Kick-off: small camera quadcopter

We sell toys and hobby goods online, and our customers want a ready-to-fly quadcopter that sends live pictures to a phone. Our present returns are mostly parcels damaged in the post and aircraft scrapped after one bad landing. This one should survive both more often, and be mendable at home.

- Volume: 100,000 a year. Retail price about 55 dollars; the aircraft, without handset and charger, should leave the factory for under 18 dollars.
- Size: no more than 330 mm square over the turning propellers, and 145 mm high.
- Mass: at most 200 g ready to fly, so that it stays under the 250 g registration limit with accessories on.
- Battery: the pack we already stock and charge by USB, one 3.7 V lithium cell of 1,800 mAh, 34 x 67 x 8.5 mm and 35 g. We can specify its leads and plug. Owners swap it without tools.
- Flight: 12 minutes of hovering. At 3.7 V it must still lift at least 1.25 times its own weight.
- Camera: can be aimed before take-off, from level to at least 40 degrees down. The picture must not shake visibly with the rotors. On a flat floor the camera stays at least 10 mm clear, wherever it is aimed.
- Control: our existing 2.4 GHz handset. Lights must show the pilot where the nose is.
- Repair: owners replace propellers and whatever it lands on with one small screwdriver.
- Accessory: clip-on propeller guards will follow; leave a seat for them at each rotor.
- Use: indoors and outdoors in light wind, 0 to 40 degrees C, with dust and grass but no rain.
- Post: it must work after a 0.8 m drop in its carton.

Processes and suppliers are open.

**Design reasoning**

## What one 3.7 V cell has to carry

The pack is fixed, so lift and flight time come first. I budget 153 g at the start; the pieces as drawn add up to about 172 g, and I size the drives for that. Each rotor then hovers at 172 / 4 = 43 g, or 0.42 N.

The other load cases are a hard landing and the post. For the landing I take three times the 200 g limit on one side, 6 N. In flight an arm hardly works: 0.73 N of full lift, 45 mm out from the inboard edge of the arm's vent, is 33 N mm: 6 MPa even if two lower rims of about 2 x 3 mm carried it alone, where ABS yields near 40.

## Large slow propellers, so a gear

The simplest drive puts a small propeller straight on a small motor. With a 68 mm disc, 0.42 N takes 2.9 W even ideally; with 136 mm it takes 1.4 W. Twice the power would empty this cell in about nine minutes, so the propellers are 136 mm across.

Their shafts stand 160 mm apart, which leaves 24 mm between discs and makes the swept square 160 + 136 = 296 mm.

Such a propeller needs about 4.4 mN m at 4,770 rpm to hover. A brushless motor could turn it directly, but four of them with four speed controllers work against the 18 dollar aim. I take a brushed coreless motor, 8.5 x 20 mm, rated 0.93 mN m, and gear it down 6 to 1 with 9 and 54 teeth of module 0.4. At 90 % efficiency that gives 0.93 x 6 x 0.9 = 5.0 mN m rated and about 8 at peak. Hovering uses 88 % of the rating, which is a thin margin.

## A drive in each pod

The motor stands shaft down in a sleeve of the lower shell, pressed between three crush ribs, 12.65 mm inboard of the rotor. Its brass pinion drives an acetal spur gear. At peak the teeth carry 8 / 10.8 = 0.74 N; over a 1.9 mm face, with a form factor of 0.35, that is about 3 MPa.

The rotor shaft is hardened stainless steel with a 1.96 mm journal in two oiled bronze bushes, which span 16 mm over their ends. Ball bearings would run freer, but eight per aircraft cost more, and full lift presses the gear's hub on the lower bush at only about 0.1 MPa. An acetal sleeve on the shaft's upper end closes the stack with 0.3 mm of end play.

Two flats on the sleeve drive the polypropylene propeller, so its screw carries no torque. A snap cap hides the screw and lifts off with a fingernail. Propellers A and B are mirror images, for the two directions of turning.

A cover under each pod keeps grass off the meshing teeth. Its slots, the holes in the pod's floor and the slots in its roof let air past the motor.

## Two shells instead of a frame with a body

A frame of tubes with a separate body would need joints at every arm. Two ABS shells, parted at one level seam, make fuselage, arms and pods together. At 100,000 a year injection moulding pays for its tools, and the lower shell also forms the bearing towers, motor seats and bay.

Walls are 0.9 mm, and 1.2 mm in the hood, because mass costs flight time. Each arm is a closed box once nine shell screws and four pod screws are in. The lower half has a thickened rim along each side, and lips that enter the upper half.

The outboard rim of each pod is stepped down 5 mm, with two small posts, as the seat for a guard.

## Standing clear of the floor

The camera hangs under the belly, so the aircraft needs tall legs. Moulded onto the lower shell they would make a tool about 70 mm deeper, and one broken leg would scrap the shell. I make two loop skids of polypropylene, each with two pegs and two screws.

With 6 N sideways on one skid, each leg takes 3 N. About 35 mm above the floor it is 5.6 x 3.2 mm, with a modulus of at least 9.8 mm3: 3 x 35 / 9.8 = 11 MPa, well below polypropylene's yield of about 30.

## A picture that doesn't shake

A motorised gimbal would hold the picture best, but its motors, sensor and driver cost too much and add mass. The camera tilts on a screw hinge held by friction, with stops at 8 degrees up and 45 down. Its weight turns the hinge with at most about 14 g x 20 mm = 2.7 mN m; I estimate 15 mN m of friction.

Bolted on rigidly, the camera would get the rotors' 80 to 105 Hz directly. It hangs on four hollow silicone dampers between two plates. At an estimated 0.13 N/mm each, 14 g bounces at sqrt(520 / 0.014) / 2π = 31 Hz. The upper plate slides into rails under the belly and clicks.

## Cell, board and leads

With the camera under the belly, the cell slides in at the tail, between two foam pads. The door swings on a screw that stays in, and a sprung catch opens by finger. A tape tab draws the cell out.

The drives and electronics take up to 9.7 A, so the plug is an XT30 type, good for 15 A. It lies loose in a trough of the battery cradle and is parted in the hand.

The cradle also carries the 36 x 48 mm flight board. Motors, lamps and camera plug into keyed headers; motor plugs fit no lamp header. Each arm carries a motor pair and a lamp pair, laid in notches of its cross ribs. Two white lamps mark the nose. The aerial is a 31 mm wire, a quarter wave at 2.4 GHz. Three wires loop from a belly socket to the camera, slack enough for its tilt.

## Building and mending it

Everything goes into the lower shell from above or below: bushes, shafts with their gears, motors, sleeves, arm lenses and lamps, cradle, board, leads. The upper shell then closes it, with a service loop on the nose lamps so that it can be laid aside. Gear covers, skids, camera, cell and door follow, and the propellers come last.

All screws are 1.7 mm with a cross recess, so one driver does for propellers and skids. The motors are pressed in and are not an owner's repair.

## Check against the brief

- Cost: not costed; a priced parts list must come before release. Brushed geared motors, plain bushes, a hand-set camera and moulded pieces serve it.
- Size: met; 296 mm square of the 330 allowed, and 128 mm high over the caps, of 145.
- Mass: met at about 172 g of 200, though 19 g over my own budget.
- Battery: met; the stocked pack, 34 x 8.5 mm, fits a 34.8 x 9.5 mm bay and is swapped without tools. Its USB charger needs a matching XT30; the buyer has yet to confirm that.
- Hovering: to be tested. At an estimated 6.2 A, 1.8 Ah lasts 17 minutes, and 12 minutes use 69 % of it. That is 23 W, above the 16 W I budgeted.
- Lift: to be tested. I estimate 60 g a rotor at 3.7 V: 240 / 172 = 1.4.
- Camera aim: met, 8 degrees up to 45 down, where 40 is asked.
- Floor clearance: met; 15 mm against 10 at the worst position, fully up.
- Picture: to be tested; damper stiffness varies with the silicone.
- Handset range: to be tested. The board's radio must match the handset.
- Lights: not yet met. From behind, the nose lamps are hidden and the arm lamps all alike, so the front pair of arm lamps needs its own colour.
- Pictures to the phone: to be tested; the camera's Wi-Fi module shares 2.4 GHz with the handset.
- Repair: met for propellers and skids.
- Guard seats: met; a 5 mm step and two posts on each pod.
- Heat, dust and wind: to be tested. The motors have little torque in reserve, and the bushes have no seals. The windings' temperature at 40 degrees must be worked out. At 0 degrees plain polypropylene turns brittle, so propellers and skids need an impact grade.
- Carton drop and hard landings: to be tested. The thin shell walls are the risk, and the carton isn't designed yet.

One more weak spot: I estimate the centre of mass 2 mm behind the rotors' centre, so the rear rotors work about 3 % harder than the average; the heat sum must use their load.

design.py (build123d, millimetres) builds the pieces and their assembly, and ends with product, the parts list, where each made piece names the folder of its shop programs. Its other words: bodies: what moves as one, the first standing still; joins: how the copies of a body hold; joints: a tree, each at 0 in the pose drawn; after: joints that move first; holds_by: the pair that keeps a setting, or hand, or load; stops: copies that meet at the end of a range; couples: gears, screws, belts and cables; cables: drawn only; order: each copy with the way it comes from, and how far; show: about six seconds of the product at work; limbs: a latch, tab or flap that bends as part of its piece; yearly: how many are made in a year; spec: the ratings, loads, sizes and flows of such a product; drives: what moves each axis; tools: tool points with their payload; balances: it walks, flies, swims or balances. Part 1 of 3:

FILE: design.py
"""Scorpion QY66 camera quadcopter: two moulded shells, four geared coreless drives, a flight board and a tilting camera."""

import math
from functools import cache

from build123d import *


# Airframe. Its pieces have their origin in the middle of the seam between the shells.
SEAM = 87  # height of the seam above the floor; it is one plane
ROTOR_PITCH = 160
ARM = ROTOR_PITCH / math.sqrt(2)
ARM_ANGLES = {"front left": -135, "front right": -45, "rear right": 45, "rear left": 135}
WALL, HOOD_WALL, COVER_WALL = 0.9, 1.2, 1  # shells and camera housing; the hood; small covers and the cradle
DRAFT, FINE_DRAFT = 1, 0.7  # degrees, on walls, pockets and bosses, and on ribs and seats
LEAN = 0.04  # slope of the shells' sides at the seam
PAST = 1  # how far a hollow reaches past the seam
PLAY = 0.1  # a side, between pieces that locate each other
GLUE = 0.03  # a side, in glued seats
LEAD_IN = 0.3
PLUG_GRIP = 0.03

# Fuselage rows: y, half width, height from the seam, fullness (0.55 is an ellipse, 1 nearly square)
BACK_ROWS = [
    (-52, 19.8, 10, 0.9), (-42, 20.2, 11.5, 0.9), (-31, 20.8, 13.4, 0.86), (-21, 21.2, 15.6, 0.84), (-8, 21.3, 18.8, 0.8),
    (10, 21.4, 21.3, 0.8), (24, 21.4, 20.3, 0.78), (40, 21, 14, 0.68), (54, 20.5, 9, 0.68)]
HOOD_ROWS = [
    (-46, 4.5, 2.6, 0.6), (-41, 8.6, 7.8, 0.66), (-35, 13.8, 13.2, 0.8), (-28.5, 18.4, 17, 0.88), (-19, 19.2, 20, 0.82),
    (-6, 17.3, 22.4, 0.78), (10, 14.6, 23.2, 0.88), (24, 14, 22.3, 0.95), (36, 14, 20.6, 0.95)]
BELLY = -15.5
TUB_ROWS = [
    (-52, 19.7, -8.5, 0.95), (-45, 20.1, -10.5, 0.95), (-37, 20.5, -14.3, 1), (-29, 20.9, BELLY, 1), (-8, 21.3, BELLY, 1),
    (26, 21.4, BELLY, 1), (42, 20.9, BELLY, 1), (54, 20.5, BELLY, 1)]
HOOD_CREASE = 0.09  # fall of the hood to each side of its centre line
NOSE = [(0, -50), (12, -47.3), (21.5, -36)]  # tip, start and end of the corner's arc
NOSE_LEAN, CHIN_LEAN, LEDGE = 16, 12, 4.5
TAIL, TAIL_LEAN = 50, 1
EYE, EYE_SWEEP, EYE_LEAN = (16, -34.5, 7.6), 17, 44  # the lamp's place on its facet
FIN_BASE, FIN_TIP, FIN_HALF = 17, 33, 12.5  # the hood's pointed end
CROSS_LINE_Y, GROOVE_W, GROOVE_DEPTH, CHEVRON_PITCH = 13, 0.6, 0.25, 3.5

# Arm rows: distance from the middle, half width, top, its fullness, bottom, its fullness
ARM_ROWS = [
    (12, 10.6, 11.5, 0.68, -9, 0.75), (28, 9.8, 10.6, 0.68, -8.5, 0.75), (42, 8.6, 9.6, 0.7, -7, 0.75), (58, 7.8, 8.6, 0.72, -5.8, 0.72),
    (72, 7.7, 7.8, 0.74, -5.4, 0.72), (84, 8.3, 7.4, 0.74, -5.8, 0.72), (92, 9.9, 7.6, 0.76, -6.8, 0.77), (98, 11.9, 8.6, 0.78, -7.8, 0.85),
    (103, 13.3, 13, 0.84, -8.3, 0.94), (108, 14.1, 19, 0.9, -8.5, 1), (ARM, 14.3, 21, 0.9, -8.5, 1)]
ELBOW = 61  # the four arms are alike from here outward
POD_TOP, DECK = 13, -9  # top of the pod, and underside of its floor
LOBE_AT, LOBE_R, DRUM_R = 13.6, 7.5, 12.8  # the motor lobe lies inboard of the shaft
COWL_AT, COWL_R = 14.2, 8.2  # the same lobe above the arm
GUARD_Z, GUARD_R, GUARD_FROM, GUARD_POST = 8, 10, 3.8, 2.4  # stepped seat for a propeller guard
RIB_AT, RIB_D = 14.4, 4.4  # screw rib at the pod's tip
POD_SLOTS, POD_SLOT_W, POD_SLOT_ANGLE = [(-6.3, 5.8, 6.5), (-11.3, 3.7, 4.4), (-16, 2.8, 3.6)], 1.2, 62  # along, across, length
VENT_FROM, VENT_TO = 68.5, 86
VENT_SLOT, VENT_PITCH, VENT_SLOTS = (1, 11), 3, 4  # 1 wide for the mould's blades
GRILLE_FROM, GRILLE_TO, GRILLE_DEPTH, GRILLE_FOOT = 34.5, 53.5, 0.5, 1.5
GRILLE_HOLE, GRILLE_PITCH, GRILLE_SLOT = (3.7, 1.8), (5.2, 2.9), (14.1, 1.4)  # two rows of holes under one long slot
GRILLE_OFFSET, GRILLE_EDGE = 2.4, 2.6  # the holes lie toward the waist; the panel ends past the crown
ROOT_BLEND = 3
PAD_FROM, PAD_AT, PAD_W, PAD_Z = 30, 47.4, 9.4, -12.5  # seat of a skid under the arm

VENT_T, VENT_PEG_D, VENT_PEG_INSET, VENT_WINDOW = COVER_WALL, 1.6, 1.7, (10, 2.4)  # the window is narrow, so the crown runs through
STRINGER_FROM, STRINGER_TO, STRINGER_INSET = 46, 99, VENT_T + PLAY + WALL  # thickened rims of the lower arm
LIP_INSET, LIP_H, TONGUES_Y, TONGUE_W = WALL + 2 * PLAY, 1, (-38.5, -4.5, 4.5, 42), 1.4  # they enter the upper shell
WIRE_LANE, WIRE_SLOT = 4.2, (1, 2.6)  # notches in the arms' cross ribs
PEG_D, PEG_H, PEG_CORE, SKID_SCREW_AT = 6, 7, (2.6, 4), 38
LENS_AT, LENS_D, LENS_RIM, LENS_SEAT, LENS_FOOT, LAMP_Z = 65.6, 5.4, 0.9, -3.2, -5.7, -0.3  # lamp and lens under each arm
NOSE_LAMP_Y, NOSE_LAMP_SEAT = -30.8, 5.2
SHELL_SCREWS_AT, NOSE_SCREW_Y, SHELL_SEAT, COLLAR_H = (57.5, 88), -39, -1.5, 1
RIB_T, LENS_T, GATE_PAD_D, GATE_Y = 1, 1.1, 4, 5
LED_D, LED_H, LED_FLANGE, LED_PITCH, LED_LEG = 3, 5.2, (3.8, 1), 2.5, 4  # T-1 LED

# Screws for plastics, 1.7 mm
SCREW_D, PILOT_D, CLEAR_D, HEAD_D, HEAD_H, SUNK_HEAD_D = 1.7, 1.35, 1.9, 3.2, 1.4, 3
BOSS_D, WELL_D, WELL_BOSS_D = 3.6, 3.6, 5.6
PILOT_DEPTH = 5.2

# Drive
MODULE, PINION_TEETH, SPUR_TEETH, SHIFT, BACKLASH = 0.4, 9, 54, 0.4, 0.08
MESH_GAP = 0.05  # keeps the teeth free when the moulded centres come out close
CENTRES = MODULE * (PINION_TEETH + SPUR_TEETH) / 2 + MESH_GAP
MOTOR_AT = ARM - CENTRES
MOTOR_D, MOTOR_L, MOTOR_SHAFT_D, MOTOR_SHAFT_E, MOTOR_NOSE_D = 8.5, 20, 1, 3.5, 3  # 8520 coreless motor
MOTOR_SEAT_D, CRUSH_RIB_W, MOTOR_SEAT_TOP, KEEPER_GAP = 8.4, 0.5, 2, 0.3
PINION_Z, PINION_W, PINION_BORE, PINION_LEAD = DECK - MOTOR_SHAFT_E, 2.9, 0.98, 0.15  # flush with the shaft's end
PINION_RELIEF_D, PINION_RELIEF_L = 1.05, 1.3  # guides the shaft in, and keeps the pressed length short
SPUR_Z, SPUR_W, SPUR_WEB, SPUR_RIM_R, SPUR_HUB_D, SPUR_HOLE_D, SPUR_HOLE_AT = -11.6, 1.9, 1, 9.2, 3.8, 3.6, 5.8
SHAFT_D, SHAFT_L, SHAFT_CHAMFER, SHAFT_HEAD_D, SHAFT_HEAD_H = 1.96, 34, 0.2, 3, 0.6
JOURNAL_FROM, JOURNAL_TO = 4.8, 22.4  # only this length is ground
SPUR_SEAT_D, SLEEVE_SEAT_D, SEAT_GRIP = 2.02, 1.88, 0.02  # knurled; the crests stand 0.04 a side above these and bite
BUSH_BORE, BUSH_D, BUSH_L, BUSH_SEAT_D = 2, 4, 3, 3.98
LOWER_BUSH_Z, TOWER_TOP, TOWER_D, TOWER_BORE, END_PLAY = -6, 10, 6.1, 2.7, 0.3
SLEEVE_D, SLEEVE_TOP, SLEEVE_FLATS, SLEEVE_FLATS_H, SLEEVE_HOLE_D = 4, 29, 3.2, 4.5, 5.2
COVER_Z, COVER_SCREW_AT, EAR_T = -13, 18.8, 1
PINION_ROOM_R, BLISTER_R, BLISTER_Z = 2.8, 3, -13.9
COOLING_HOLE_D, COOLING_HOLE_AT, COVER_SLOT = 7, 7.8, (5.5, 2.4)

# Battery bay
CELL, CELL_Z = (34, 67, 8.5), -14  # an 853465 pouch, and 2 more for its protection board
CELL_TAB, CELL_TAB_X, CELL_TAB_FOLDS = (7, 0.3), -12.5, (2.5, 6, 14)  # tape tab: back, up, and forward over the cradle
BAY_FRONT, BAY_HALF, BAY_SILL, BAY_TOP, BAY_CORNER, BAY_FLARE = -25.8, 17.4, -14.2, 3, 3, 0.3
CELL_FRONT = (BAY_FRONT + TAIL - CELL[1]) / 2  # midway between bulkhead and door, with a foam pad at each end
CELL_PAD, CELL_PAD_Z, FOAM_CORNER = (26, 6, 5), CELL_Z + CELL[2] / 2, 1
ROOF_Z, ROOF_END, CRADLE_HALF, CRADLE_FOOT, CRADLE_SCREW_AT, CRADLE_WINDOW = -4.5, 38, 18.4, -8.5, 31.5, (24, 38)
POWER_SOCKET, POWER_SOCKET_Y, POWER_PLUG_OUT, POWER_PITCH = (10.2, 13.7, 5.2), 23, 6.4, 5  # XT30U
POWER_PLUG_IN, POWER_SHROUD, TROUGH_H, TROUGH_PLAY = 6, 0.6, 3, 0.5
DOOR_T, DOOR_LAP, DOOR_RIB, DOOR_OPEN = 1.2, 0.8, (29, 1.1, 2.5), 157.5  # wide open, its tab lies against the rear left arm
DOOR_HINGE, DOOR_KNUCKLE_R, DOOR_LUG_Z, DOOR_FORK_Z = (-19.7, TAIL + 2.2), 2, (-9, -3), (-14, -1.5)  # upright, at the left jamb
CATCH_AT, CATCH_Z, CATCH_T, CATCH_L, CATCH_GAP = 14.1, (-5, 1), 1.4, 7.5, (1.2, 1.5)  # U spring at the right jamb; gap at its bend and its mouth
CATCH_BARB, CATCH_RAMP, CATCH_TAB, CATCH_PRESS = 0.6, 3.5, 4, 8  # 3 N on the tab free it; it is pressed in by 8 degrees

# Flight board
BOARD, BOARD_CORNER, BOARD_T, BOARD_Z, BOARD_HOLES, BOARD_HOLE_D = (36, 48), 2, 0.8, 1.85, (29, 41), 2
SWITCH_X, SWITCH_HOLE_D = 16.4, 0.9
SWITCH_L, SWITCH_W, SWITCH_H, SWITCH_MID = 8.5, 3.7, 3.5, 1.85  # right-angle slide switch
SWITCH_LEVER, SWITCH_LEVER_X, SWITCH_LEVER_Y, SWITCH_TRAVEL = 4, 2, 1.5, 2
SWITCH_PINS, SWITCH_PIN = [-2.5, 0, 2.5], 0.6
BAROMETER_AT, BAROMETER, BAROMETER_FOAM = (-8, -6), (2.5, 2, 0.95), (5, 5, 3)
CORNERS = [(-1, -1), (1, -1), (1, 1), (-1, 1)]  # front left, front right, rear right, rear left
MOTOR_HEADERS = [(14.5 * sx, 15.2 * sy) for sx, sy in CORNERS]
LAMP_HEADERS = [*((9.3 * sx, 21.3 * sy) for sx, sy in CORNERS), (-3.7, -21.3)]  # the four arms, then the nose
CAMERA_HEADER = (2.8, -21.3)
FLAT_HEADER, FLAT_PLUG, FLAT_PITCH = (4.5, 4.2, 1.4), (3.6, 3.2, 1.25), 1.2  # 1.2 mm series: pressed in from above, its wires leave flat
HEADER_END, HEADER_DEPTH, HEADER_H, HEADER_FLOOR = 1.5, 3.2, 4.2, 1.2  # 1.25 mm series, upright
PLUG_END, PLUG_DEPTH, PLUG_H, PLUG_PITCH, PLUG_KEY = 0.95, 2.2, 4.6, 1.25, (1, 0.4)
POWER_PADS = [(3, 21.3), (-3, 21.3)]
AERIAL_PAD, AERIAL_D, AERIAL_L, AERIAL_RISE, AERIAL_LEAN, AERIAL_TURN = (-16, 0), 0.8, 31, 7, 75, -20  # a quarter wave at 2.4 GHz

# Camera mount
MOUNT_Y, DAMPER_GRID = -10, (38, 30)
DAMPER_D, DAMPER_H, DAMPER_NECK, DAMPER_HEAD, DAMPER_HEAD_T, DAMPER_LIP = 11.6, 7.2, 6, 9.6, 1, 0.6
DAMPER_BALL_H, DAMPER_BALL_R, DAMPER_WALL, DAMPER_BORE = 5, 2, 0.55, 4.4
PLATE_T, UPPER_PLATE_Z, RING_D, PLATE_SCOOP, SIDE_SCOOP = 1.2, -19.3, 11.6, 9.5, 4
LOWER_PLATE_Z = UPPER_PLATE_Z - DAMPER_H - PLATE_T
PLATE_RIB, PLATE_RIB_H, WING_T = (21, 22.6), 3.2, 1.6
RAIL_L, RAIL_X, RAIL_LIP, RAIL_Z = 16, 7.6, 2, -17.9
LATCH_W, LATCH_T, LATCH_ROOT, LATCH_TIP, LATCH_BARB, LATCH_STROKE = 5.4, 2.1, 5, -15, 0.8, 1.3
LATCH_GAP, BRACE_AT, BRACE_H = 0.3, 7, 2.4
CAMERA_SOCKET, CAMERA_SOCKET_AT = (6.2, 3.6, 4.5), (10, -29.5)
SOCKET_SEAT = -12.5

# Camera. Its pieces have their origin on the hinge.
HINGE, CAMERA_TILT, CAMERA_DOWN = (0, -11, -33.5), 8, 45  # it stands 8 degrees up
KNUCKLE_D, KNUCKLE_L, KNUCKLE_SEAM, LUG_T = 3.8, 11.5, (0.4, 0.15), (4, 2.5)
CAMERA_W, CAMERA_TOP, CAMERA_CORNER, CAMERA_FRONT, CAMERA_SPLIT, CAMERA_BACK = 34.4, -2.2, 4.5, -3, 8.5, 20.5
LENS_Z = CAMERA_TOP - CAMERA_W / 2
CAMERA_SLANT, CAMERA_BACK_R = 50, 4  # the top of the back slopes away to let it tilt
BARREL_D, BARREL_L, BEZEL_D, BEZEL_H = (29.5, 27.6), 6, 25.6, 5.8
BEZEL_PANEL, BEZEL_SINK, BEZEL_BOSS_D, PUPIL_D = (21.5, 10.5), 1.2, 8.4, 3
PINHOLE_X, PINHOLE_D, CHIN_SLOT, CHIN_SLOT_AT = -5.6, 1, (3.4, 1), 16.1
SIDE_DRUM_D, SIDE_DRUM_L, SIDE_DRUM_STEP = (23.6, 22.6), 10.4, 5.7
SPIGOT_D, SPIGOT_L, CAMERA_SCREW_X, WIFI_BOARD, WIRE_NOTCH_Z = 8, 4, 11, (28, 22, 1), -10.5
WIRE_NOTCH, GROMMET_SQUEEZE, GROMMET_RIM, GROMMET_FLANGE_T = (5.2, 2.2), 0.4, 0.6, 0.6
MOTOR_WIRE, LAMP_WIRE, CAMERA_WIRE, POWER_WIRE = 0.7, 0.6, 0.9, 1.3  # over the insulation
LENS_BARREL_D, LENS_BASE, LENS_COLLAR_H, BEZEL_PEG_D, BEZEL_PEG_AT = 6, 8, 2, 1.6, 8.6
LOUVRE_W, LOUVRE_PITCH, LOUVRES, LOUVRE_ROWS, FLOOR_VENT, FLOOR_VENTS_X = 1.5, 3, 5, [(-7, 10), (10, 8)], (2.5, 6), (4.5, 9)
FLEX_SOCKET, FLEX_SOCKET_AT = (12, 3.5, 1.2), -8.5  # on the Wi-Fi module's back

# Propellers; rows: radius, then y and z of the leading edge and of the trailing edge, and thickness
BLADE_ROWS = [
    (3, 3, 34.5, -3.3, 29.6, 1.5), (10, 5.3, 34.2, -7.4, 26.6, 1.3), (18, 7.4, 33.6, -11.2, 23.4, 1.1),
    (23, 7.8, 33.2, -11.2, 23.5, 1), (45, 6.6, 31.2, -8.8, 25.7, 0.9), (68, 5.3, 29.3, -6, 27.7, 0.8)]
BLADE_EDGE, CAMBER, TIP_R, BLADE_BLEND = 0.75, 0.05, 1.2, 0.8
STEM_D, STEM_Z, HUB_D, HUB_Z, HUB_WAIST, HUB_TOP = 6.5, 15.5, 11, 27.5, 32, 36.7
PIP_D, PIP_ANGLE, PIP_H = 1.4, 48, 0.8
CAP_D, CAP_H = 10, 4.6
HUB_FLOOR, HUB_BORE, CAP_SPIGOT_L, CAP_SLIT, CAP_RAMP = 1.2, 8.5, 6.1, 1, 35
CAP_BEAD_D, CAP_NECK_D, CAP_HOLLOW_D, HUB_LEDGE, HUB_LEDGE_D = 8.2, 7.5, 5.4, (2.4, 4.4), 7.6
PRY_NOTCH, PRY_ANGLE = (3, 0.8), 130  # for a fingernail under the cap's rim
PROP_ANGLES = {"front left": -28, "front right": -152, "rear right": -41, "rear left": -124}

# Skids; rows: z, x, y, half width, half depth
SKID_X = PAD_AT / math.sqrt(2)
FLANGE_FROM, FLANGE_T, SKID_BEND = 36.2, 1.6, 5
LEG_ROWS = [
    (-80.5, 43.5, 41, 2.5, 1.5), (-72, 43.2, 41, 2.55, 1.5), (-52, 41.2, 40.5, 2.8, 1.6), (-37, 39.2, 39, 3.2, 1.8),
    (-28, 36.4, 36.4, 3.5, 1.9), (-20, 34.2, 34.2, 3.6, 2), (-13.5, SKID_X, SKID_X, 3.6, 2)]


# ---------------------------------------------------------------- shaping aids

UP = (Align.CENTER, Align.CENTER, Align.MIN)
DOWN = (Align.CENTER, Align.CENTER, Align.MAX)


def slope(degrees):
    return math.tan(math.radians(degrees))


def steps(first, last, count):
    return [first + (last - first) * k / (count - 1) for k in range(count)]


def row_at(rows, x):
    """The row at x, on smooth curves that pass through the given rows and never overshoot them."""
    rates = [[(v - u) / (b[0] - a[0]) for u, v in zip(a, b)] for a, b in zip(rows, rows[1:])]
    slopes = [rates[0], *([2 * p * q / (p + q) if p * q > 0 else 0 for p, q in zip(a, b)] for a, b in zip(rates, rates[1:])), rates[-1]]
    k = sum(row[0] < x for row in rows[1:-1])
    h = rows[k + 1][0] - rows[k][0]
    t = (x - rows[k][0]) / h
    return [(1 + 2 * t) * (1 - t) ** 2 * a + t * (1 - t) ** 2 * h * p + t * t * (3 - 2 * t) * b + t * t * (t - 1) * h * q
            for a, b, p, q in zip(rows[k], rows[k + 1], slopes[k], slopes[k + 1])]


def quarter(half, high, full, foot=0, crease=0):
    """Control points (across, up) of a rounded corner that runs from the side wall to the centre line."""
    near = 0.75 * full * full
    wall = [(half - LEAN * abs(z), z) for z in (foot, foot + (high - foot) * near, foot + (high - foot) * full)]
    top = half - LEAN * abs(high)
    return wall + [(top * k, high - crease * top * k) for k in (full, near, 0)]


def arch_points(rows, x, inset, crease=0):
    """One side of a hull's section at x, inset square to the skin."""
    _, half, high, full = row_at(rows, x)
    before, after = row_at(rows, x - 0.5), row_at(rows, x + 0.5)
    side = math.copysign(1, high)
    half -= inset * math.hypot(1, after[1] - before[1])
    high -= inset * math.hypot(1, after[2] - before[2]) * side
    return [Vector(x, y, z) for y, z in quarter(half, high, full, -2 * PAST * side, crease)]


def hull(rows, inset=0, crease=0, count=18):
    """A smooth half body along X through rows (x, half width, height, fullness); it reaches past the seam."""
    sections = []
    for x in steps(rows[0][0], rows[-1][0], count):
        left = arch_points(rows, x, inset, crease)
        right = [Vector(p.X, -p.Y, p.Z) for p in reversed(left)]
        sections.append(Wire([Edge.make_bezier(*left), Edge.make_bezier(*right), Edge.make_line(right[-1], left[0])]))
    return Solid.make_loft(sections)


def prism(outline, z0, z1, draft=DRAFT):
    """The flat outline raised or sunk from z0 to z1, narrowing by the draft."""
    with BuildPart() as part:
        with BuildSketch(Plane.XY.offset(z0)):
            add(outline)
        extrude(amount=z1 - z0, taper=draft)
    return part.part


def post(d, z0, z1, draft=DRAFT):
    """A round post that is d across at z1 and widens by the draft toward its foot at z0."""
    return turned([(0, z0), (d / 2 + abs(z1 - z0) * slope(draft), z0), (d / 2, z1), (0, z1)])


def bore(d, z0, z1, draft=0, lead=LEAD_IN):
    """The room of a hole with its chamfered mouth at z0 and its end, d across, at z1."""
    way, mouth = math.copysign(1, z1 - z0), d / 2 + abs(z1 - z0) * slope(draft)
    return turned([(0, z0), (mouth + lead, z0), (mouth, z0 + way * lead), (d / 2, z1), (0, z1)])


def turned(profile):
    """The outline (radius, z) revolved about Z."""
    with BuildPart() as part:
        with BuildSketch(Plane.XZ):
            Polygon(*profile, align=None)
        revolve(axis=Axis.Z)
    return part.part


def box(x0, x1, y0, y1, z0, z1):
    return Solid.make_box(abs(x1 - x0), abs(y1 - y0), abs(z1 - z0), Plane((min(x0, x1), min(y0, y1), min(z0, z1))))


def one_side(solid, side, inset):
    """What lies above (1) or below (-1) the seam; a hollow reaches a little past it."""
    return solid.split(Plane.XY.offset(-side * PAST * bool(inset)), Keep.TOP if side > 0 else Keep.BOTTOM)


ARMS = {name: Rot(0, 0, angle) for name, angle in ARM_ANGLES.items()}
ALONG_Y = Rot(0, 0, 90)


# ---------------------------------------------------------------- the skin, and the same forms inset for the hollows

def arm_rows(side):
    return [(*row[:2], *(row[2:4] if side > 0 else row[4:6])) for row in ARM_ROWS]


@cache
def arm_loft(side, inset):
    return hull(arm_rows(side), inset, count=28)


def arm_and_drum(side, inset):
    """The arm along X, flaring into the round pod."""
    rim = arch_points(arm_rows(side), ARM, inset)
    axis_foot = Vector(ARM, 0, rim[0].Z)
    outline = Face(Wire([Edge.make_bezier(*rim), Edge.make_line(rim[-1], axis_foot), Edge.make_line(axis_foot, rim[0])]))
    drum = Solid.revolve(outline, 180, Axis((ARM, 0, 0), (0, 0, -1)))
    return one_side(arm_loft(side, inset), side, inset).fuse(one_side(drum, side, inset))


def guard_seat(inset):
    """The step that is cut from the outboard rim of a pod."""
    with BuildSketch() as step:
        with Locations((ARM + GUARD_FROM - inset + 10, 0)):
            Rectangle(20, 40)
        with Locations((ARM, 0)):
            Circle(GUARD_R - inset, mode=Mode.SUBTRACT)
    return prism(step.sketch, GUARD_Z - inset, POD_TOP + 2, -2 * DRAFT)


@cache
def upper_arm(inset):
    with BuildPart() as arm:
        add(arm_and_drum(1, inset))
        with Locations((ARM - COWL_AT, 0)):
            add(post(2 * (COWL_R - inset), 4, POD_TOP + 1, 2 * DRAFT))
        split(bisect_by=Plane.XY.offset(POD_TOP - inset), keep=Keep.BOTTOM)
        add(guard_seat(inset), mode=Mode.SUBTRACT)
        if not inset:
            with Locations(*[(ARM + GUARD_FROM, side * GUARD_R) for side in (1, -1)]):
                add(post(GUARD_POST, GUARD_Z - 0.5, POD_TOP))
            with Locations((ARM + RIB_AT, 0)):
                add(post(RIB_D - 2 * GUARD_Z * slope(DRAFT), 0, GUARD_Z))
    return arm.part


@cache
def lower_arm(inset):
    with BuildPart() as arm:
        add(arm_and_drum(-1, inset))
        with Locations((ARM, 0)):
            add(post(2 * (DRUM_R - inset), -4, DECK + inset))
        if not inset:
            with Locations((ARM - LOBE_AT, 0)):
                add(post(2 * LOBE_R, -3, DECK))
            with Locations((ARM + RIB_AT, 0)):
                add(post(RIB_D + 2 * DECK * slope(DRAFT), 0, DECK))
    return arm.part


def plan_limits(side, inset):
    """What the V of the nose and the flat of the tail leave of a hull."""
    tip, corner, flank = NOSE
    flank = (flank[0] - 1.1 * inset, flank[1])  # keeps the wall even round the corner
    lean = slope(NOSE_LEAN if side > 0 else CHIN_LEAN)
    with BuildPart() as limits:
        with BuildSketch(Plane((0, 1.1 * inset - 3 * lean, -3 * side))):
            with BuildLine():
                front = Line(tip, corner)
                TangentArc(corner, flank, tangent=front % 1)
                Polyline(flank, (flank[0] + 6, -20), (flank[0] + 6, 70), (0, 70))
                mirror(about=Plane.YZ)
            make_face()
        extrude(amount=32, dir=(0, lean, side))
        split(bisect_by=Plane((0, TAIL - inset, 0), z_dir=(0, 1, slope(side * TAIL_LEAN))), keep=Keep.BOTTOM)
    return limits.part


def eye_facet(side, inset=0):
    sweep, lean = math.radians(EYE_SWEEP), math.radians(EYE_LEAN)
    normal = Vector(side * math.sin(sweep) * math.cos(lean), -math.cos(sweep) * math.cos(lean), math.sin(lean))
    return Plane(Vector(side * EYE[0], *EYE[1:]) - normal * inset, z_dir=normal)


def fin_outline(back):
    """The hood in plan, with its point brought forward by back."""
    flare = FIN_HALF / (FIN_TIP - FIN_BASE)
    with BuildSketch() as outline:
        Polygon((0, FIN_TIP - back), (-90 * flare, FIN_TIP - back - 90), (90 * flare, FIN_TIP - back - 90), align=None)
    return outline.sketch


@cache
def hood(inset):
    return ALONG_Y * hull(HOOD_ROWS, inset, HOOD_CREASE, 22)


@cache
def canopy(inset):
    with BuildPart() as cockpit:
        add(box(-30, 30, -60, 60, 0, 30))
        for side in (1, -1):
            split(bisect_by=eye_facet(side, inset), keep=Keep.BOTTOM)
        add(box(-31, 31, -61, 61, -3, LEDGE - inset))
    with BuildPart() as crest:
        add(hood(inset * HOOD_WALL / WALL).split(Plane.XY.offset(1 - inset / 2)))
        add(prism(fin_outline(1.8 * inset - 1.2), 0, 26, 2 * DRAFT), mode=Mode.INTERSECT)
    with BuildPart() as body:
        add(one_side(ALONG_Y * hull(BACK_ROWS, inset), 1, inset))
        add(plan_limits(1, inset) & cockpit.part, mode=Mode.INTERSECT)
        add(crest.part)
    return body.part


@cache
def tub(inset):
    with BuildPart() as body:
        add(one_side(ALONG_Y * hull(TUB_ROWS, inset, count=26), -1, inset))
        add(plan_limits(-1, inset), mode=Mode.INTERSECT)
    return body.part


def blade_line(r, lift=0):
    """Leading edge, crown and trailing edge of the blade's mean line at radius r; lift is 1 on its back and -1 on its face."""
    _, lead_y, lead_z, trail_y, trail_z, thick = row_at(BLADE_ROWS, r)
    corner = TIP_R - math.sqrt(max(TIP_R**2 - max(r - BLADE_ROWS[-1][0] + TIP_R, 0) ** 2, 0))
    lead, trail = Vector(r, lead_y, lead_z), Vector(r, trail_y, trail_z)
    way = (lead - trail).normalized()
    steep = Vector(0, 0, lift / way.Y)
    crown = lead + (trail - lead) * 0.4 + Vector(0, 0, 2 * CAMBER * (lead_y - trail_y))
    return [lead - way * corner + steep * BLADE_EDGE / 2, crown + steep * (thick - BLADE_EDGE / 2),
        trail + way * corner + steep * BLADE_EDGE / 2]


BLADE_STATIONS = steps(BLADE_ROWS[0][0], BLADE_ROWS[-1][0], 20)


@cache
def blade():
    sections = []
    for r in BLADE_STATIONS:
        back, face = blade_line(r, 1), blade_line(r, -1)[::-1]
        sections.append(Wire([Edge.make_bezier(*back), Edge.make_line(back[-1], face[0]), Edge.make_bezier(*face),
            Edge.make_line(face[-1], back[0])]))
    return Solid.make_loft(sections)


def leg_section(z):
    _, x, y, half_x, half_y = row_at(LEG_ROWS, z)
    corner = quarter(half_y, half_x, 0.72)
    return Wire([Edge.make_bezier(*[Vector(x + sx * dx, y + sy * dy, z) for dy, dx in corner[:: sx * sy]])
        for sx, sy in ((1, 1), (1, -1), (-1, -1), (-1, 1))])


# ---------------------------------------------------------------- shells

ROTOR_AXIS, MOTOR_AXIS, TIP_RIB = Pos(ARM, 0), Pos(MOTOR_AT, 0), Pos(ARM + RIB_AT, 0)
VENT_MID = (VENT_FROM + VENT_TO) / 2
VENT_PEGS = [(VENT_FROM + VENT_PEG_INSET, 0), (VENT_TO - VENT_PEG_INSET, 0)]
MIDDLE_SCREWS = [arm * Pos(SHELL_SCREWS_AT[0], 0) for arm in ARMS.values()] + [Pos(0, NOSE_SCREW_Y)]
OUTER_SCREW = Pos(SHELL_SCREWS_AT[1], 0)
REAR_ARMS = [(ARMS["rear right"], -1), (ARMS["rear left"], 1)]  # each with its side toward the waist


def slot(length, width, z0, z1, draft=0):
    with BuildSketch() as outline:
        SlotOverall(length, width)
    return prism(outline.sketch, z0, z1, draft)


def pad(size_x, size_y, z0, z1, draft=DRAFT, corner=0):
    with BuildSketch() as outline:
        RectangleRounded(size_x, size_y, corner) if corner else Rectangle(size_x, size_y)
    return prism(outline.sketch, z0, z1, draft)


def band(start, end, foot, inset, across=(-13, 13)):
    """The outer layer of an arm between two stations and above foot, down to the inset."""
    with BuildPart() as layer:
        with Locations(((start + end) / 2, sum(across) / 2)):
            add(pad(end - start, abs(across[1] - across[0]), foot, 14, -DRAFT))
        add(arm_loft(1, inset), mode=Mode.SUBTRACT)
    return layer.part


def inner(arm):
    return arm.split(Plane.YZ.offset(ELBOW), Keep.BOTTOM)


def outer(arm):
    return arm.split(Plane.YZ.offset(ELBOW), Keep.TOP)


def four(shape):
    return [shape.rotate(Axis.Z, angle, transform=True) for angle in ARM_ANGLES.values()]


def with_ends(middle, end):
    """The middle and the four alike arm ends as one solid: they meet face to face at the elbows."""
    elbows = [Plane(arm * Pos(ELBOW, 0) * Rot(0, 90, 0)) for arm in ARMS.values()]
    at_elbow = lambda face: face.geom_type == GeomType.PLANE and any(
        all(elbow.contains(corner, 0.001) for corner in face.vertices()) for elbow in elbows)
    return Solid(Shell([face for part in (middle, *four(end)) for face in part.faces() if not at_elbow(face)]))


def fuselage(side, inset):
    """Canopy (1) or tub (-1) with the roots of the four arms blended into it."""
    body = canopy(inset) if side > 0 else tub(inset)
    root = arm_loft(side, inset).split(Plane.YZ.offset(ELBOW), Keep.BOTTOM)
    with BuildPart() as blended:
        add([body, *four(one_side(root, side, inset))])
        at_root = lambda end: 5 < abs(end.Y) < 35 and 17 < abs(end.X) < 22
        on_crown = lambda end: at_root(end) and abs(abs(end.X) - abs(end.Y)) < 0.01
        fillet([edge for edge in blended.edges() if all(at_root(end) for end in edge.vertices())
                and any(on_crown(end) for end in edge.vertices())], ROOT_BLEND + inset)
    return blended.part


def grille_panels(inset):
    return [arm * band(GRILLE_FROM - inset, GRILLE_TO + inset, GRILLE_FOOT - inset, GRILLE_DEPTH + inset,
        (13 * waist, -waist * (GRILLE_EDGE + inset))) for arm, waist in REAR_ARMS]


def vent_neck(inset):
    return band(VENT_FROM - inset, VENT_TO + inset, -1.5, VENT_T + PLAY + inset)


def hanging_boss(skin_z):
    """Cored up to the wall, so that the skin over it doesn't sink."""
    return post(BOSS_D, 16, 0).cut(bore(PILOT_D, 0, skin_z - WALL - 0.2))


def motor_keeper():
    """A rib under the pod's roof that keeps the motor down in its seat, with a toe that steadies its top."""
    rim, top = MOTOR_D / 2 + 2 * PLAY, DECK + MOTOR_L + KEEPER_GAP
    with BuildPart() as keeper:
        with BuildSketch(Plane.XZ):
            with Locations((MOTOR_AT, 0)):
                Polygon((0, POD_TOP), (0, top), (rim, top), (rim, top - 1.2), (rim + 0.4, top - 2), (rim + 1.8, top - 2),
                    (rim + 2, POD_TOP), align=None)
        extrude(amount=RIB_T / 2, both=True)
    return keeper.part


def hood_lines():
    """The cross line and the chevrons behind it."""
    with BuildSketch() as lines:
        for back in (CHEVRON_PITCH, 2 * CHEVRON_PITCH, 3 * CHEVRON_PITCH):
            add(fin_outline(back))
            add(fin_outline(back + 2 * GROOVE_W), mode=Mode.SUBTRACT)
        with Locations((0, FIN_BASE + 18)):
            Rectangle(40, 40, mode=Mode.INTERSECT)
        with Locations((0, CROSS_LINE_Y)):
            Rectangle(38, GROOVE_W)
    with BuildPart() as grooves:
        add(prism(lines.sketch, 17.5, 26, 0))
        add(Pos(0, 0, -GROOVE_DEPTH) * canopy(0), mode=Mode.SUBTRACT)
    return grooves.part


def upper_middle():
    """Skin, hollow and windows of the upper shell's middle. Bosses stand in the hollow."""
    with BuildPart() as skin:
        add(fuselage(1, 0))
        add([hood_lines(), *grille_panels(0)], mode=Mode.SUBTRACT)
    with BuildPart() as room:
        add(fuselage(1, WALL))
        add(grille_panels(WALL), mode=Mode.SUBTRACT)
        with Locations((EYE[0], NOSE_LAMP_Y - 3), (-EYE[0], NOSE_LAMP_Y - 3)):
            add(pad(NOSE_LAMP_SEAT, 6, EYE[2] - NOSE_LAMP_SEAT / 2, 16, -FINE_DRAFT), mode=Mode.SUBTRACT)
        with Locations(*MIDDLE_SCREWS):
            add(hanging_boss(row_at(ARM_ROWS, SHELL_SCREWS_AT[0])[2]), mode=Mode.SUBTRACT)
    with BuildPart() as windows:
        for arm, waist in REAR_ARMS:
            with Locations(arm * Pos((GRILLE_FROM + GRILLE_TO) / 2, waist * GRILLE_OFFSET)):
                with Locations((0, waist * GRILLE_PITCH[1] / 2)):
                    with GridLocations(*GRILLE_PITCH, 3, 2):
                        add(pad(*GRILLE_HOLE, 2, 12, -DRAFT))
                with Locations((0, -waist * GRILLE_PITCH[1])):
                    add(pad(*GRILLE_SLOT, 2, 12, -DRAFT))
    return skin.part, room.part, windows.part


def upper_end():
    """Skin, hollow and windows of one arm's outer half, with its pod."""
    with BuildPart() as skin:
        add(outer(upper_arm(0)))
        add(vent_neck(0), mode=Mode.SUBTRACT)
    with BuildPart() as room:
        add(outer(upper_arm(WALL)))
        add(vent_neck(WALL), mode=Mode.SUBTRACT)
        with Locations(OUTER_SCREW):
            add(hanging_boss(row_at(ARM_ROWS, SHELL_SCREWS_AT[1])[2]), mode=Mode.SUBTRACT)
        with Locations(TIP_RIB):
            add(post(BOSS_D, 16, 0), mode=Mode.SUBTRACT)
            add(bore(PILOT_D, 0, PILOT_DEPTH))
        add(motor_keeper(), mode=Mode.SUBTRACT)
    with BuildPart() as windows:
        with Locations(ROTOR_AXIS):
            add(post(SLEEVE_HOLE_D, POD_TOP + 1, POD_TOP - 2 * WALL))
            for along, across, length in POD_SLOTS:
                with Locations(*[Location((along, side * across), side * POD_SLOT_ANGLE) for side in (1, -1)]):
                    add(slot(length, POD_SLOT_W, POD_TOP - 2 * WALL, POD_TOP + 1))
        with Locations((VENT_MID, 0)):
            add(slot(*VENT_WINDOW, 2, 10, -DRAFT))
        with Locations(*VENT_PEGS):
            add(post(VENT_PEG_D + 2 * GLUE, 10, 4, 0))
    return skin.part, room.part, windows.part


def switch_notch(side):
    return Pos(SWITCH_X + 5, 0) * pad(6, SWITCH_LEVER_X + SWITCH_TRAVEL + 1, 0, side * (SWITCH_LEVER_Y + 1) / 2)


def bay_mouth(side):
    """The opening in the tail, above (1) or below (-1) the seam."""
    half = BAY_HALF + BAY_FLARE
    end, narrow, corner = (BAY_TOP, half - PLAY, BAY_CORNER / 2) if side > 0 else (BAY_SILL, BAY_HALF, BAY_CORNER)
    with BuildPart() as mouth:
        with BuildSketch(Plane.XZ.offset(-TAIL - 2)) as outline:
            Polygon((-narrow, end), (narrow, end), (half, 0), (-half, 0), align=None)
            fillet(outline.vertices().group_by(Axis.Y)[-(side > 0)], corner)
        extrude(amount=4, dir=(0, -1, 0))
    return mouth.part


def upper_notches():
    return [switch_notch(1), bay_mouth(1)]


def eye_holes():
    return [Location((side * EYE[0], NOSE_LAMP_Y, EYE[2]), (90, 0, 0)) * post(LED_D + 2 * GLUE, -0.5, 24, 0) for side in (1, -1)]


def make_upper_shell():
    skin, room, windows = upper_end()
    with BuildPart() as end:
        add(skin)
        add(room, mode=Mode.SUBTRACT)
        add(windows, mode=Mode.SUBTRACT)
    skin, room, windows = upper_middle()
    with BuildPart() as shell:
        add(skin)
        add(room, mode=Mode.SUBTRACT)
        add([windows, *upper_notches(), *eye_holes()], mode=Mode.SUBTRACT)
        add(with_ends(shell.part, end.part), mode=Mode.REPLACE, clean=False)
    return shell.part


def motor_stops():
    """Two lugs under the floor of the pod: the motor stands on them, and they locate the gear cover."""
    with BuildSketch() as lugs:
        with Locations((ARM - LOBE_AT, 0)):
            Circle(LOBE_R - WALL - 2 * PLAY)
        with Locations((MOTOR_AT - 1.8, 0)):
            Rectangle(2.4, 20, mode=Mode.INTERSECT)
            Rectangle(3, 5.4, mode=Mode.SUBTRACT)
    return prism(lugs.sketch, DECK, DECK - RIB_T, 0)


def camera_rails():
    with BuildPart() as rails:
        with BuildSketch(Plane.XZ.offset(-MOUNT_Y)):
            Polygon((RAIL_X, BELLY + 0.5), (RAIL_X, RAIL_Z + WALL), (RAIL_X - RAIL_LIP, RAIL_Z + WALL), (RAIL_X - RAIL_LIP, RAIL_Z),
                    (RAIL_X + WALL, RAIL_Z), (RAIL_X + WALL, BELLY + 0.5), align=None)
            mirror(about=Plane.YZ)
        extrude(amount=RAIL_L / 2, both=True)
        with Locations((0, MOUNT_Y + RAIL_L / 2 + WALL / 2, RAIL_Z)):
            Box(2 * (RAIL_X + WALL), WALL, BELLY + 0.5 - RAIL_Z, align=UP)  # end stop
        with Locations((0, MOUNT_Y - RAIL_L / 2 - WALL / 2, RAIL_Z)):
            Box(LATCH_W, WALL, BELLY + 0.5 - RAIL_Z, align=UP)  # catch for the latch
        with Locations((0, GATE_Y)):
            add(post(GATE_PAD_D, BELLY + 0.5, RAIL_Z))  # behind the upper plate, which so slides home clear of the sprue's stub
    return rails.part


def well_boss():
    return post(WELL_BOSS_D, -17, 0)


def screw_well():
    return post(WELL_D, -17, SHELL_SEAT).fuse(post(CLEAR_D, SHELL_SEAT, 0, 0))


def collar():
    """The ring on a lower boss that locates the upper one."""
    return post(WELL_BOSS_D, 0, COLLAR_H, 0).cut(bore(BOSS_D + 2 * PLAY, COLLAR_H, 0, lead=0.2))


def skid_seat(inset):
    return Pos((PAD_FROM + PAD_AT) / 2, 0) * slot(PAD_AT - PAD_FROM + PAD_W - 2 * inset, PAD_W - 2 * inset, PAD_Z + inset, -2, -DRAFT)


def seam_half(rows, x):
    """Half the width of a hull at the seam."""
    return row_at(rows, x)[1] - 4 * LEAN * PAST


def along_rims(start, end, outer_inset, z):
    """A strip along each rim of an arm, from the seam to z, and from that inset in to the stringer's drafted inner face."""
    with BuildPart() as strips:
        for height in (0, z):
            with BuildSketch(Plane.XY.offset(height)):
                with BuildLine():
                    outside, inside = (Spline([(x, seam_half(ARM_ROWS, x) - inset) for x in steps(STRINGER_FROM, STRINGER_TO, 12)])
                                       for inset in (outer_inset, STRINGER_INSET - height * slope(FINE_DRAFT)))
                    Line(outside @ 0, inside @ 0)
                    Line(outside @ 1, inside @ 1)
                make_face()
        loft(ruled=True)
        add(box(start, end, 0, 20, 2 * DECK, -DECK), mode=Mode.INTERSECT)
        mirror(about=Plane.XZ)
    return strips.part


def stringers():
    """They stiffen the arm, carry its lips, and bear the rim of the upper shell's neck under the vent."""
    return along_rims(STRINGER_FROM - 1, STRINGER_TO + 1, WALL / 2, DECK)


def lips(start, end):
    return along_rims(start, end, LIP_INSET, LIP_H)


def cross_rib():
    """Ties a screw boss to the stringers; the leads lie in its two notches, below the seam."""
    with BuildPart() as rib:
        add(pad(WALL, 2 * ARM_ROWS[0][1], 0, DECK, -FINE_DRAFT))
        with GridLocations(0, 2 * WIRE_LANE, 1, 2):
            add(pad(3, WIRE_SLOT[0], -WIRE_SLOT[1], 0, -2 * DRAFT), mode=Mode.SUBTRACT)
    return rib.part


def tongue_places():
    """On the inner face of the tub's sides, with X outward."""
    return [Location((side * (seam_half(TUB_ROWS, y) - LIP_INSET), y), 90 - 90 * side) for y in TONGUES_Y for side in (1, -1)]


def door_lug():
    """It stands behind the left jamb and carries the door's hinge."""
    with BuildSketch() as outline:
        Circle(DOOR_KNUCKLE_R)
        with Locations((DOOR_KNUCKLE_R, 0)):
            Rectangle(1.2 * DOOR_KNUCKLE_R, DOOR_HINGE[1] - TAIL + WALL / 2, align=(Align.MAX, Align.MAX))
    return Pos(DOOR_HINGE) * prism(outline.sketch, 0, DOOR_LUG_Z[0], FINE_DRAFT)


def lower_middle():
    """Skin, hollow, windows, and what rises through the seam, of the lower shell's middle."""
    with BuildPart() as skin:
        add(fuselage(-1, 0))
        add([camera_rails(), door_lug(), *four(skid_seat(0))])
    with BuildPart() as bosses:
        with Locations((PAD_AT, 0)):
            add(post(PAD_W - WALL, PAD_Z, PAD_Z + PEG_H + 1.5))
        with Locations((SKID_SCREW_AT, 0)):
            add(post(BOSS_D, PAD_Z, PAD_Z + PILOT_DEPTH + WALL))
        with Locations((CRADLE_SCREW_AT, 0)):
            add(post(BOSS_D, BELLY, ROOF_Z).cut(bore(PILOT_D, ROOF_Z, ROOF_Z - PILOT_DEPTH)))
        with Locations((SHELL_SCREWS_AT[0], 0)):
            add(cross_rib())
        add(stringers())
    with BuildPart() as room:
        add(fuselage(-1, WALL))
        add(four(skid_seat(WALL)))
        add(four(bosses.part), mode=Mode.SUBTRACT)
        with Locations(*tongue_places()):
            add(pad(2 * TONGUE_W, WALL, 0, BELLY, -FINE_DRAFT), mode=Mode.SUBTRACT)  # ribs under the tongues
        with Locations((0, BAY_FRONT - WALL / 2)):
            add(pad(CELL[0] - 2, WALL, CELL_Z + CELL[2], BELLY, -FINE_DRAFT), mode=Mode.SUBTRACT)  # bulkhead before the cell
        with Locations(*[(side * CELL[0] / 3, CELL_FRONT + CELL[1] / 2) for side in (1, -1)]):
            add(pad(1.5, CELL[1], CELL_Z, BELLY, 0), mode=Mode.SUBTRACT)  # runners under the cell
        with Locations(CAMERA_SOCKET_AT):
            add(pad(CAMERA_SOCKET[0] + 2 * WALL, CAMERA_SOCKET[1] + 2 * WALL, SOCKET_SEAT, BELLY, -DRAFT), mode=Mode.SUBTRACT)
        with Locations(*MIDDLE_SCREWS):
            add(well_boss(), mode=Mode.SUBTRACT)
    with BuildPart() as windows:
        with Locations(*MIDDLE_SCREWS):
            add(screw_well())
        with Locations(*[arm * Pos(PAD_AT, 0) for arm in ARMS.values()]):
            add(bore(PEG_D + 2 * PLAY, PAD_Z, PAD_Z + PEG_H + 0.4, DRAFT))
        with Locations(*[arm * Pos(SKID_SCREW_AT, 0) for arm in ARMS.values()]):
            add(bore(PILOT_D, PAD_Z, PAD_Z + PILOT_DEPTH))
        with Locations(CAMERA_SOCKET_AT):
            add(pad(CAMERA_SOCKET[0] + 2 * GLUE, CAMERA_SOCKET[1] + 2 * GLUE, SOCKET_SEAT, BELLY - 1, -FINE_DRAFT))
        with Locations(DOOR_HINGE):
            add(post(CLEAR_D, DOOR_LUG_Z[0], DOOR_LUG_Z[1], FINE_DRAFT))
    with BuildPart() as posts:
        with Locations(*MIDDLE_SCREWS):
            add(collar())
        add(four(lips(STRINGER_FROM - 1, ELBOW)))
        for arm, waist in REAR_ARMS:  # the lip starts past the back of the grille's sunk panel
            add(arm * box(STRINGER_FROM - 1, GRILLE_TO + WALL + 3 * PLAY, waist * WIRE_LANE, waist * ARM_ROWS[0][1], 0, LIP_H), mode=Mode.SUBTRACT)
        with Locations(*[place * Pos(-TONGUE_W / 2, 0) for place in tongue_places()]):
            add(pad(TONGUE_W, WALL, 0, 1.5 * LIP_H, 6 * DRAFT))
    return skin.part, room.part, windows.part, posts.part

def lower_end():
    """The same four for one arm's outer half, with its bearing tower and motor sleeve."""
    with BuildPart() as skin:
        add(outer(lower_arm(0)))
        add(motor_stops())
    with BuildPart() as room:
        add(outer(lower_arm(WALL)))
        with Locations((LENS_AT, 0)):
            add(post(LENS_D + 2 * LENS_RIM, -7, LENS_SEAT), mode=Mode.SUBTRACT)
        add(stringers(), mode=Mode.SUBTRACT)
        with Locations(OUTER_SCREW):
            add(well_boss(), mode=Mode.SUBTRACT)
            add(cross_rib(), mode=Mode.SUBTRACT)
        with Locations(TIP_RIB):
            add(post(RIB_D - 0.5, DECK, 0, FINE_DRAFT), mode=Mode.SUBTRACT)
        with Locations(ROTOR_AXIS):
            with PolarLocations(9, 2, 60, 480):
                add(pad(12, RIB_T, -4, DECK, -FINE_DRAFT), mode=Mode.SUBTRACT)  # spokes
    with BuildPart() as windows:
        with Locations(ROTOR_AXIS):
            add(bore(SPUR_HUB_D + 0.9, DECK, LOWER_BUSH_Z, 3 * DRAFT))
            add(bore(BUSH_SEAT_D, LOWER_BUSH_Z, LOWER_BUSH_Z + BUSH_L))
            add(post(TOWER_BORE, LOWER_BUSH_Z + BUSH_L, TOWER_TOP - BUSH_L, 1.5 * DRAFT))
            with PolarLocations(COOLING_HOLE_AT, 3):
                add(post(COOLING_HOLE_D, DECK, DECK + 2 * WALL))
        with Locations(OUTER_SCREW):
            add(screw_well())
        with Locations(TIP_RIB):
            add(bore(CLEAR_D, DECK, 0, DRAFT, 0.1))
        with Locations((ARM - COVER_SCREW_AT, 0)):
            add(bore(PILOT_D, DECK, DECK + PILOT_DEPTH))
        with Locations((LENS_AT, 0)):
            add(post(LENS_D, -8, LENS_SEAT))
    with BuildPart() as posts:
        with Locations(ROTOR_AXIS):
            add(post(TOWER_D, DECK + 0.5, TOWER_TOP))
        with Locations(MOTOR_AXIS):
            add(post(MOTOR_D + 2 * WALL + 0.4, DECK + 0.5, MOTOR_SEAT_TOP))
        with Locations((ARM - CENTRES / 2 + 1, 0)):
            add(pad(CENTRES / 2, RIB_T, 0, DECK + 0.5, -FINE_DRAFT))
        with Locations((ARM - COVER_SCREW_AT, 0)):
            add(post(BOSS_D, DECK + 0.5, DECK + PILOT_DEPTH + WALL))
        with Locations(OUTER_SCREW):
            add(collar())
        add([lips(ELBOW, VENT_FROM - WALL - 3 * PLAY), lips(VENT_TO + WALL + 3 * PLAY, STRINGER_TO + 1)])
    return skin.part, room.part, windows.part, posts.part


def drive_seats():
    """The motor's bore, with three crush ribs that grip the can along its length, and the upper bush's seat."""
    with BuildPart() as motor_bore:
        add(bore(MOTOR_SEAT_D, MOTOR_SEAT_TOP, DECK, FINE_DRAFT))
        with BuildPart(mode=Mode.SUBTRACT) as ribs:
            with PolarLocations(MOTOR_SEAT_D / 2 + 0.02, 3):
                with Locations((0, 0, DECK)):
                    Box(1, CRUSH_RIB_W, MOTOR_SEAT_TOP - DECK - 0.5, align=(Align.MIN, Align.CENTER, Align.MIN))
            chamfer(ribs.edges().group_by(Axis.Z)[-1].group_by(SortBy.LENGTH)[0], LEAD_IN)
    return [MOTOR_AXIS * motor_bore.part, ROTOR_AXIS * bore(BUSH_SEAT_D, TOWER_TOP, TOWER_TOP - BUSH_L)]


def lower_notches():
    """The mouth of the bay, the switch's notch, the room over the door's lug, and the windows over the rails' lips."""
    over_rails = [box(side * RAIL_X, side * (RAIL_X - RAIL_LIP), MOUNT_Y - RAIL_L / 2, MOUNT_Y + RAIL_L / 2, RAIL_Z + WALL, CELL_Z)
        for side in (1, -1)]
    over_lug = box(DOOR_HINGE[0] - 3, DOOR_HINGE[0] + 3, TAIL, DOOR_HINGE[1] + 3, DOOR_LUG_Z[1], 0)
    return [bay_mouth(-1), switch_notch(-1), over_lug, *over_rails]


def make_lower_shell():
    skin, room, windows, posts = lower_end()
    with BuildPart() as end:
        add(skin)
        add(room, mode=Mode.SUBTRACT)
        add(posts)
        add([windows, *drive_seats()], mode=Mode.SUBTRACT)
    skin, room, windows, posts = lower_middle()
    with BuildPart() as shell:
        add(skin)
        add(room, mode=Mode.SUBTRACT)
        add(posts)
        add([windows, *lower_notches()], mode=Mode.SUBTRACT)
        add(with_ends(shell.part, end.part), mode=Mode.REPLACE, clean=False)
    return shell.part


def vent_blank(inset):
    return arm_loft(1, inset) & Pos(VENT_MID, 0) * pad(VENT_TO - VENT_FROM - 2 * PLAY, 26, 0, 14, FINE_DRAFT)


def vent_pegs():
    tip, radius = 4.6, VENT_PEG_D / 2
    roots = [row_at(ARM_ROWS, x)[2] - VENT_T / 2 for x, _ in VENT_PEGS]
    return [Pos(*at) * turned([(0, tip), (radius - 0.2, tip), (radius, tip + LEAD_IN), (radius, root), (0, root)])
        for at, root in zip(VENT_PEGS, roots)]


def vent_slots():
    along = steps(-VENT_PITCH * (VENT_SLOTS - 1) / 2, VENT_PITCH * (VENT_SLOTS - 1) / 2, VENT_SLOTS)
    return [Location((VENT_MID + x, 0), 90) * slot(VENT_SLOT[1], VENT_SLOT[0], 2, 10) for x in along]


def make_arm_vent():
    with BuildPart() as vent:
        add(vent_blank(0))
        add(arm_loft(1, VENT_T), mode=Mode.SUBTRACT)
        add(vent_pegs())
        add(vent_slots(), mode=Mode.SUBTRACT)
    return vent.part


def make_arm_lens():
    with BuildPart() as lens:
        add(post(LENS_D - 2 * GLUE - 0.1, LENS_SEAT, LENS_FOOT))
        fillet(lens.edges().group_by(Axis.Z)[0], 1)
        add(post(LENS_D + 2 * LENS_RIM, LENS_SEAT, LENS_SEAT + LENS_T))
        add(post(LED_D + 2 * LENS_T, LENS_SEAT + LENS_T, LAMP_Z))
        add(bore(LED_D + 2 * GLUE, LAMP_Z, LENS_FOOT + LENS_T, lead=0.2), mode=Mode.SUBTRACT)
    return lens.part


COVER_SCREWS = [(RIB_AT, 0, DECK - EAR_T), (-COVER_SCREW_AT, 0, COVER_Z)]


def pinion_room():
    """The hollow of the blister that shuts in the pinion."""
    return post(2 * PINION_ROOM_R - 0.2, COVER_Z + COVER_WALL, BLISTER_Z + COVER_WALL, 10 * DRAFT)


def make_gear_cover():
    with BuildPart() as cover:
        for at, radius in ((0, DRUM_R), (-LOBE_AT, LOBE_R)):
            with Locations((at, 0)):
                add(post(2 * radius - 0.3, DECK, COVER_Z, 2 * DRAFT))
        fillet(cover.edges().group_by(Axis.Z)[0], 0.6)
        with Locations((RIB_AT - 1.5, 0)):
            add(slot(RIB_D + 3, RIB_D, DECK, DECK - EAR_T))
        for at, radius in ((0, DRUM_R), (-LOBE_AT, LOBE_R)):
            with Locations((at, 0)):
                add(post(2 * (radius - COVER_WALL) - 0.2, DECK, COVER_Z + COVER_WALL, 2 * DRAFT), mode=Mode.SUBTRACT)
        with Locations((-COVER_SCREW_AT, 0)):
            add(post(BOSS_D + 0.2, COVER_Z + COVER_WALL, DECK))
        with Locations(*COVER_SCREWS):
            add(bore(CLEAR_D, 0, DECK - COVER_Z, lead=(SUNK_HEAD_D - CLEAR_D) / 2), mode=Mode.SUBTRACT)
        with Locations((-CENTRES, 0)):
            add(turned([(0, COVER_Z), (PINION_ROOM_R + COVER_WALL, COVER_Z), (BLISTER_R, BLISTER_Z), (0, BLISTER_Z)]))  # blister
            add(pinion_room(), mode=Mode.SUBTRACT)
        with PolarLocations(7, 5):
            add(slot(*COVER_SLOT, COVER_Z, COVER_Z + COVER_WALL), mode=Mode.SUBTRACT)  # cooling slots
    return cover.part


def make_battery_cradle():
    """Its front lip backs the top of the bulkhead. The mated power plugs lie loose in the trough on its roof."""
    front, top = BAY_FRONT - WALL - 2 * PLAY, ROOF_Z + COVER_WALL
    with BuildPart() as cradle:
        with BuildSketch(Plane.XY.offset(ROOF_Z)) as roof:
            with Locations((0, ROOF_END)):
                Rectangle(2 * CRADLE_HALF, ROOF_END - front + CRADLE_HALF - BAY_HALF, align=(Align.CENTER, Align.MAX))
        extrude(amount=COVER_WALL)
        extrude(roof.sketch, amount=CRADLE_FOOT - ROOF_Z, taper=FINE_DRAFT)
        with Locations((0, (front + ROOF_END + 4) / 2)):
            add(pad(2 * BAY_HALF, ROOF_END + 4 - front, ROOF_Z, CRADLE_FOOT, -FINE_DRAFT), mode=Mode.SUBTRACT)
        with Locations(*[arm * Pos(CRADLE_SCREW_AT - 3, 0) for arm in ARMS.values()]):
            add(slot(12, 6, ROOF_Z, top))
        with GridLocations(*BOARD_HOLES, 2, 2):
            add(post(BOSS_D, top, BOARD_Z))
            add(bore(PILOT_D, BOARD_Z, BOARD_Z - PILOT_DEPTH), mode=Mode.SUBTRACT)
        for side in (1, -1):  # the trough's cheeks open toward the tail
            with Locations(Location((side * (POWER_SOCKET[0] / 2 + TROUGH_PLAY + COVER_WALL / 2), POWER_SOCKET_Y + 1, top), -side * 8)):
                Box(COVER_WALL, POWER_SOCKET[1] - 1, TROUGH_H, align=(Align.CENTER, Align.MIN, Align.MIN))
        with Locations((0, POWER_SOCKET_Y - TROUGH_PLAY - COVER_WALL / 2, top)):
            Box(POWER_PITCH - 2 * POWER_WIRE, COVER_WALL, TROUGH_H, align=UP)  # its end, between the leads
        add(pad(*CRADLE_WINDOW, ROOF_Z, top, 0, 3), mode=Mode.SUBTRACT)
        with Locations(*[arm * Pos(CRADLE_SCREW_AT, 0, ROOF_Z) for arm in ARMS.values()]):
            Cylinder(CLEAR_D / 2, COVER_WALL, align=UP, mode=Mode.SUBTRACT)
    return cradle.part


DOOR_AXIS = Location((-DOOR_HINGE[0], 0, DOOR_HINGE[1] - TAIL), (-90, 0, 0))  # the hinge in the door's own frame, Z upward on the aircraft
CATCH_FRAME = Plane((-CATCH_AT, CATCH_Z[0], 0), x_dir=(-1, 0, 0), z_dir=(0, 1, 0))  # X toward the jamb, Y out of the tail
CATCH_HOOK = (BAY_HALF + BAY_FLARE + CATCH_BARB - CATCH_AT, -WALL - 5 * PLAY)  # the barb's tip, with room to swing behind the jamb


def door_pin_holes():
    """Clear through the upper knuckle, and a pilot in the lower one."""
    return DOOR_AXIS * post(CLEAR_D, 10, DOOR_LUG_Z[0] - 2 * PLAY, 0).fuse(post(PILOT_D, DOOR_LUG_Z[0], DOOR_FORK_Z[0], 0))


def door_catch():
    """A U spring with a barb and a finger tab on its free leg. Pressed in, that leg lands on the door before it yields."""
    bend, mouth = (gap / 2 for gap in CATCH_GAP)
    (tip, hook), width = CATCH_HOOK, CATCH_Z[1] - CATCH_Z[0]
    with BuildPart() as catch:
        with BuildSketch(CATCH_FRAME):
            with BuildLine():
                Polyline((-bend, -CATCH_L), (-mouth, 0), (-mouth - CATCH_T - 0.1, 0), (-bend - CATCH_T, -CATCH_L))
                ThreePointArc((-bend - CATCH_T, -CATCH_L), (0, -CATCH_L - bend - CATCH_T), (bend + CATCH_T, -CATCH_L))
                Polyline((bend + CATCH_T, -CATCH_L), (mouth + CATCH_T, hook - 0.5 - CATCH_RAMP), (tip, hook - 0.5), (tip, hook),
                         (mouth + CATCH_T + 0.2, hook), (mouth + CATCH_T + 0.1, CATCH_TAB), (mouth + 0.1, CATCH_TAB), (mouth, 0), (bend, -CATCH_L))
                ThreePointArc((bend, -CATCH_L), (0, -CATCH_L - bend), (-bend, -CATCH_L))
            make_face()
        extrude(amount=width)
        with Locations((-CATCH_AT, sum(CATCH_Z) / 2)):  # draft on its sides, both ways from the parting
            add(pad(12, width, 0, -2 * CATCH_L, FINE_DRAFT).fuse(pad(12, width, 0, CATCH_TAB, FINE_DRAFT)), mode=Mode.INTERSECT)
    return catch.part
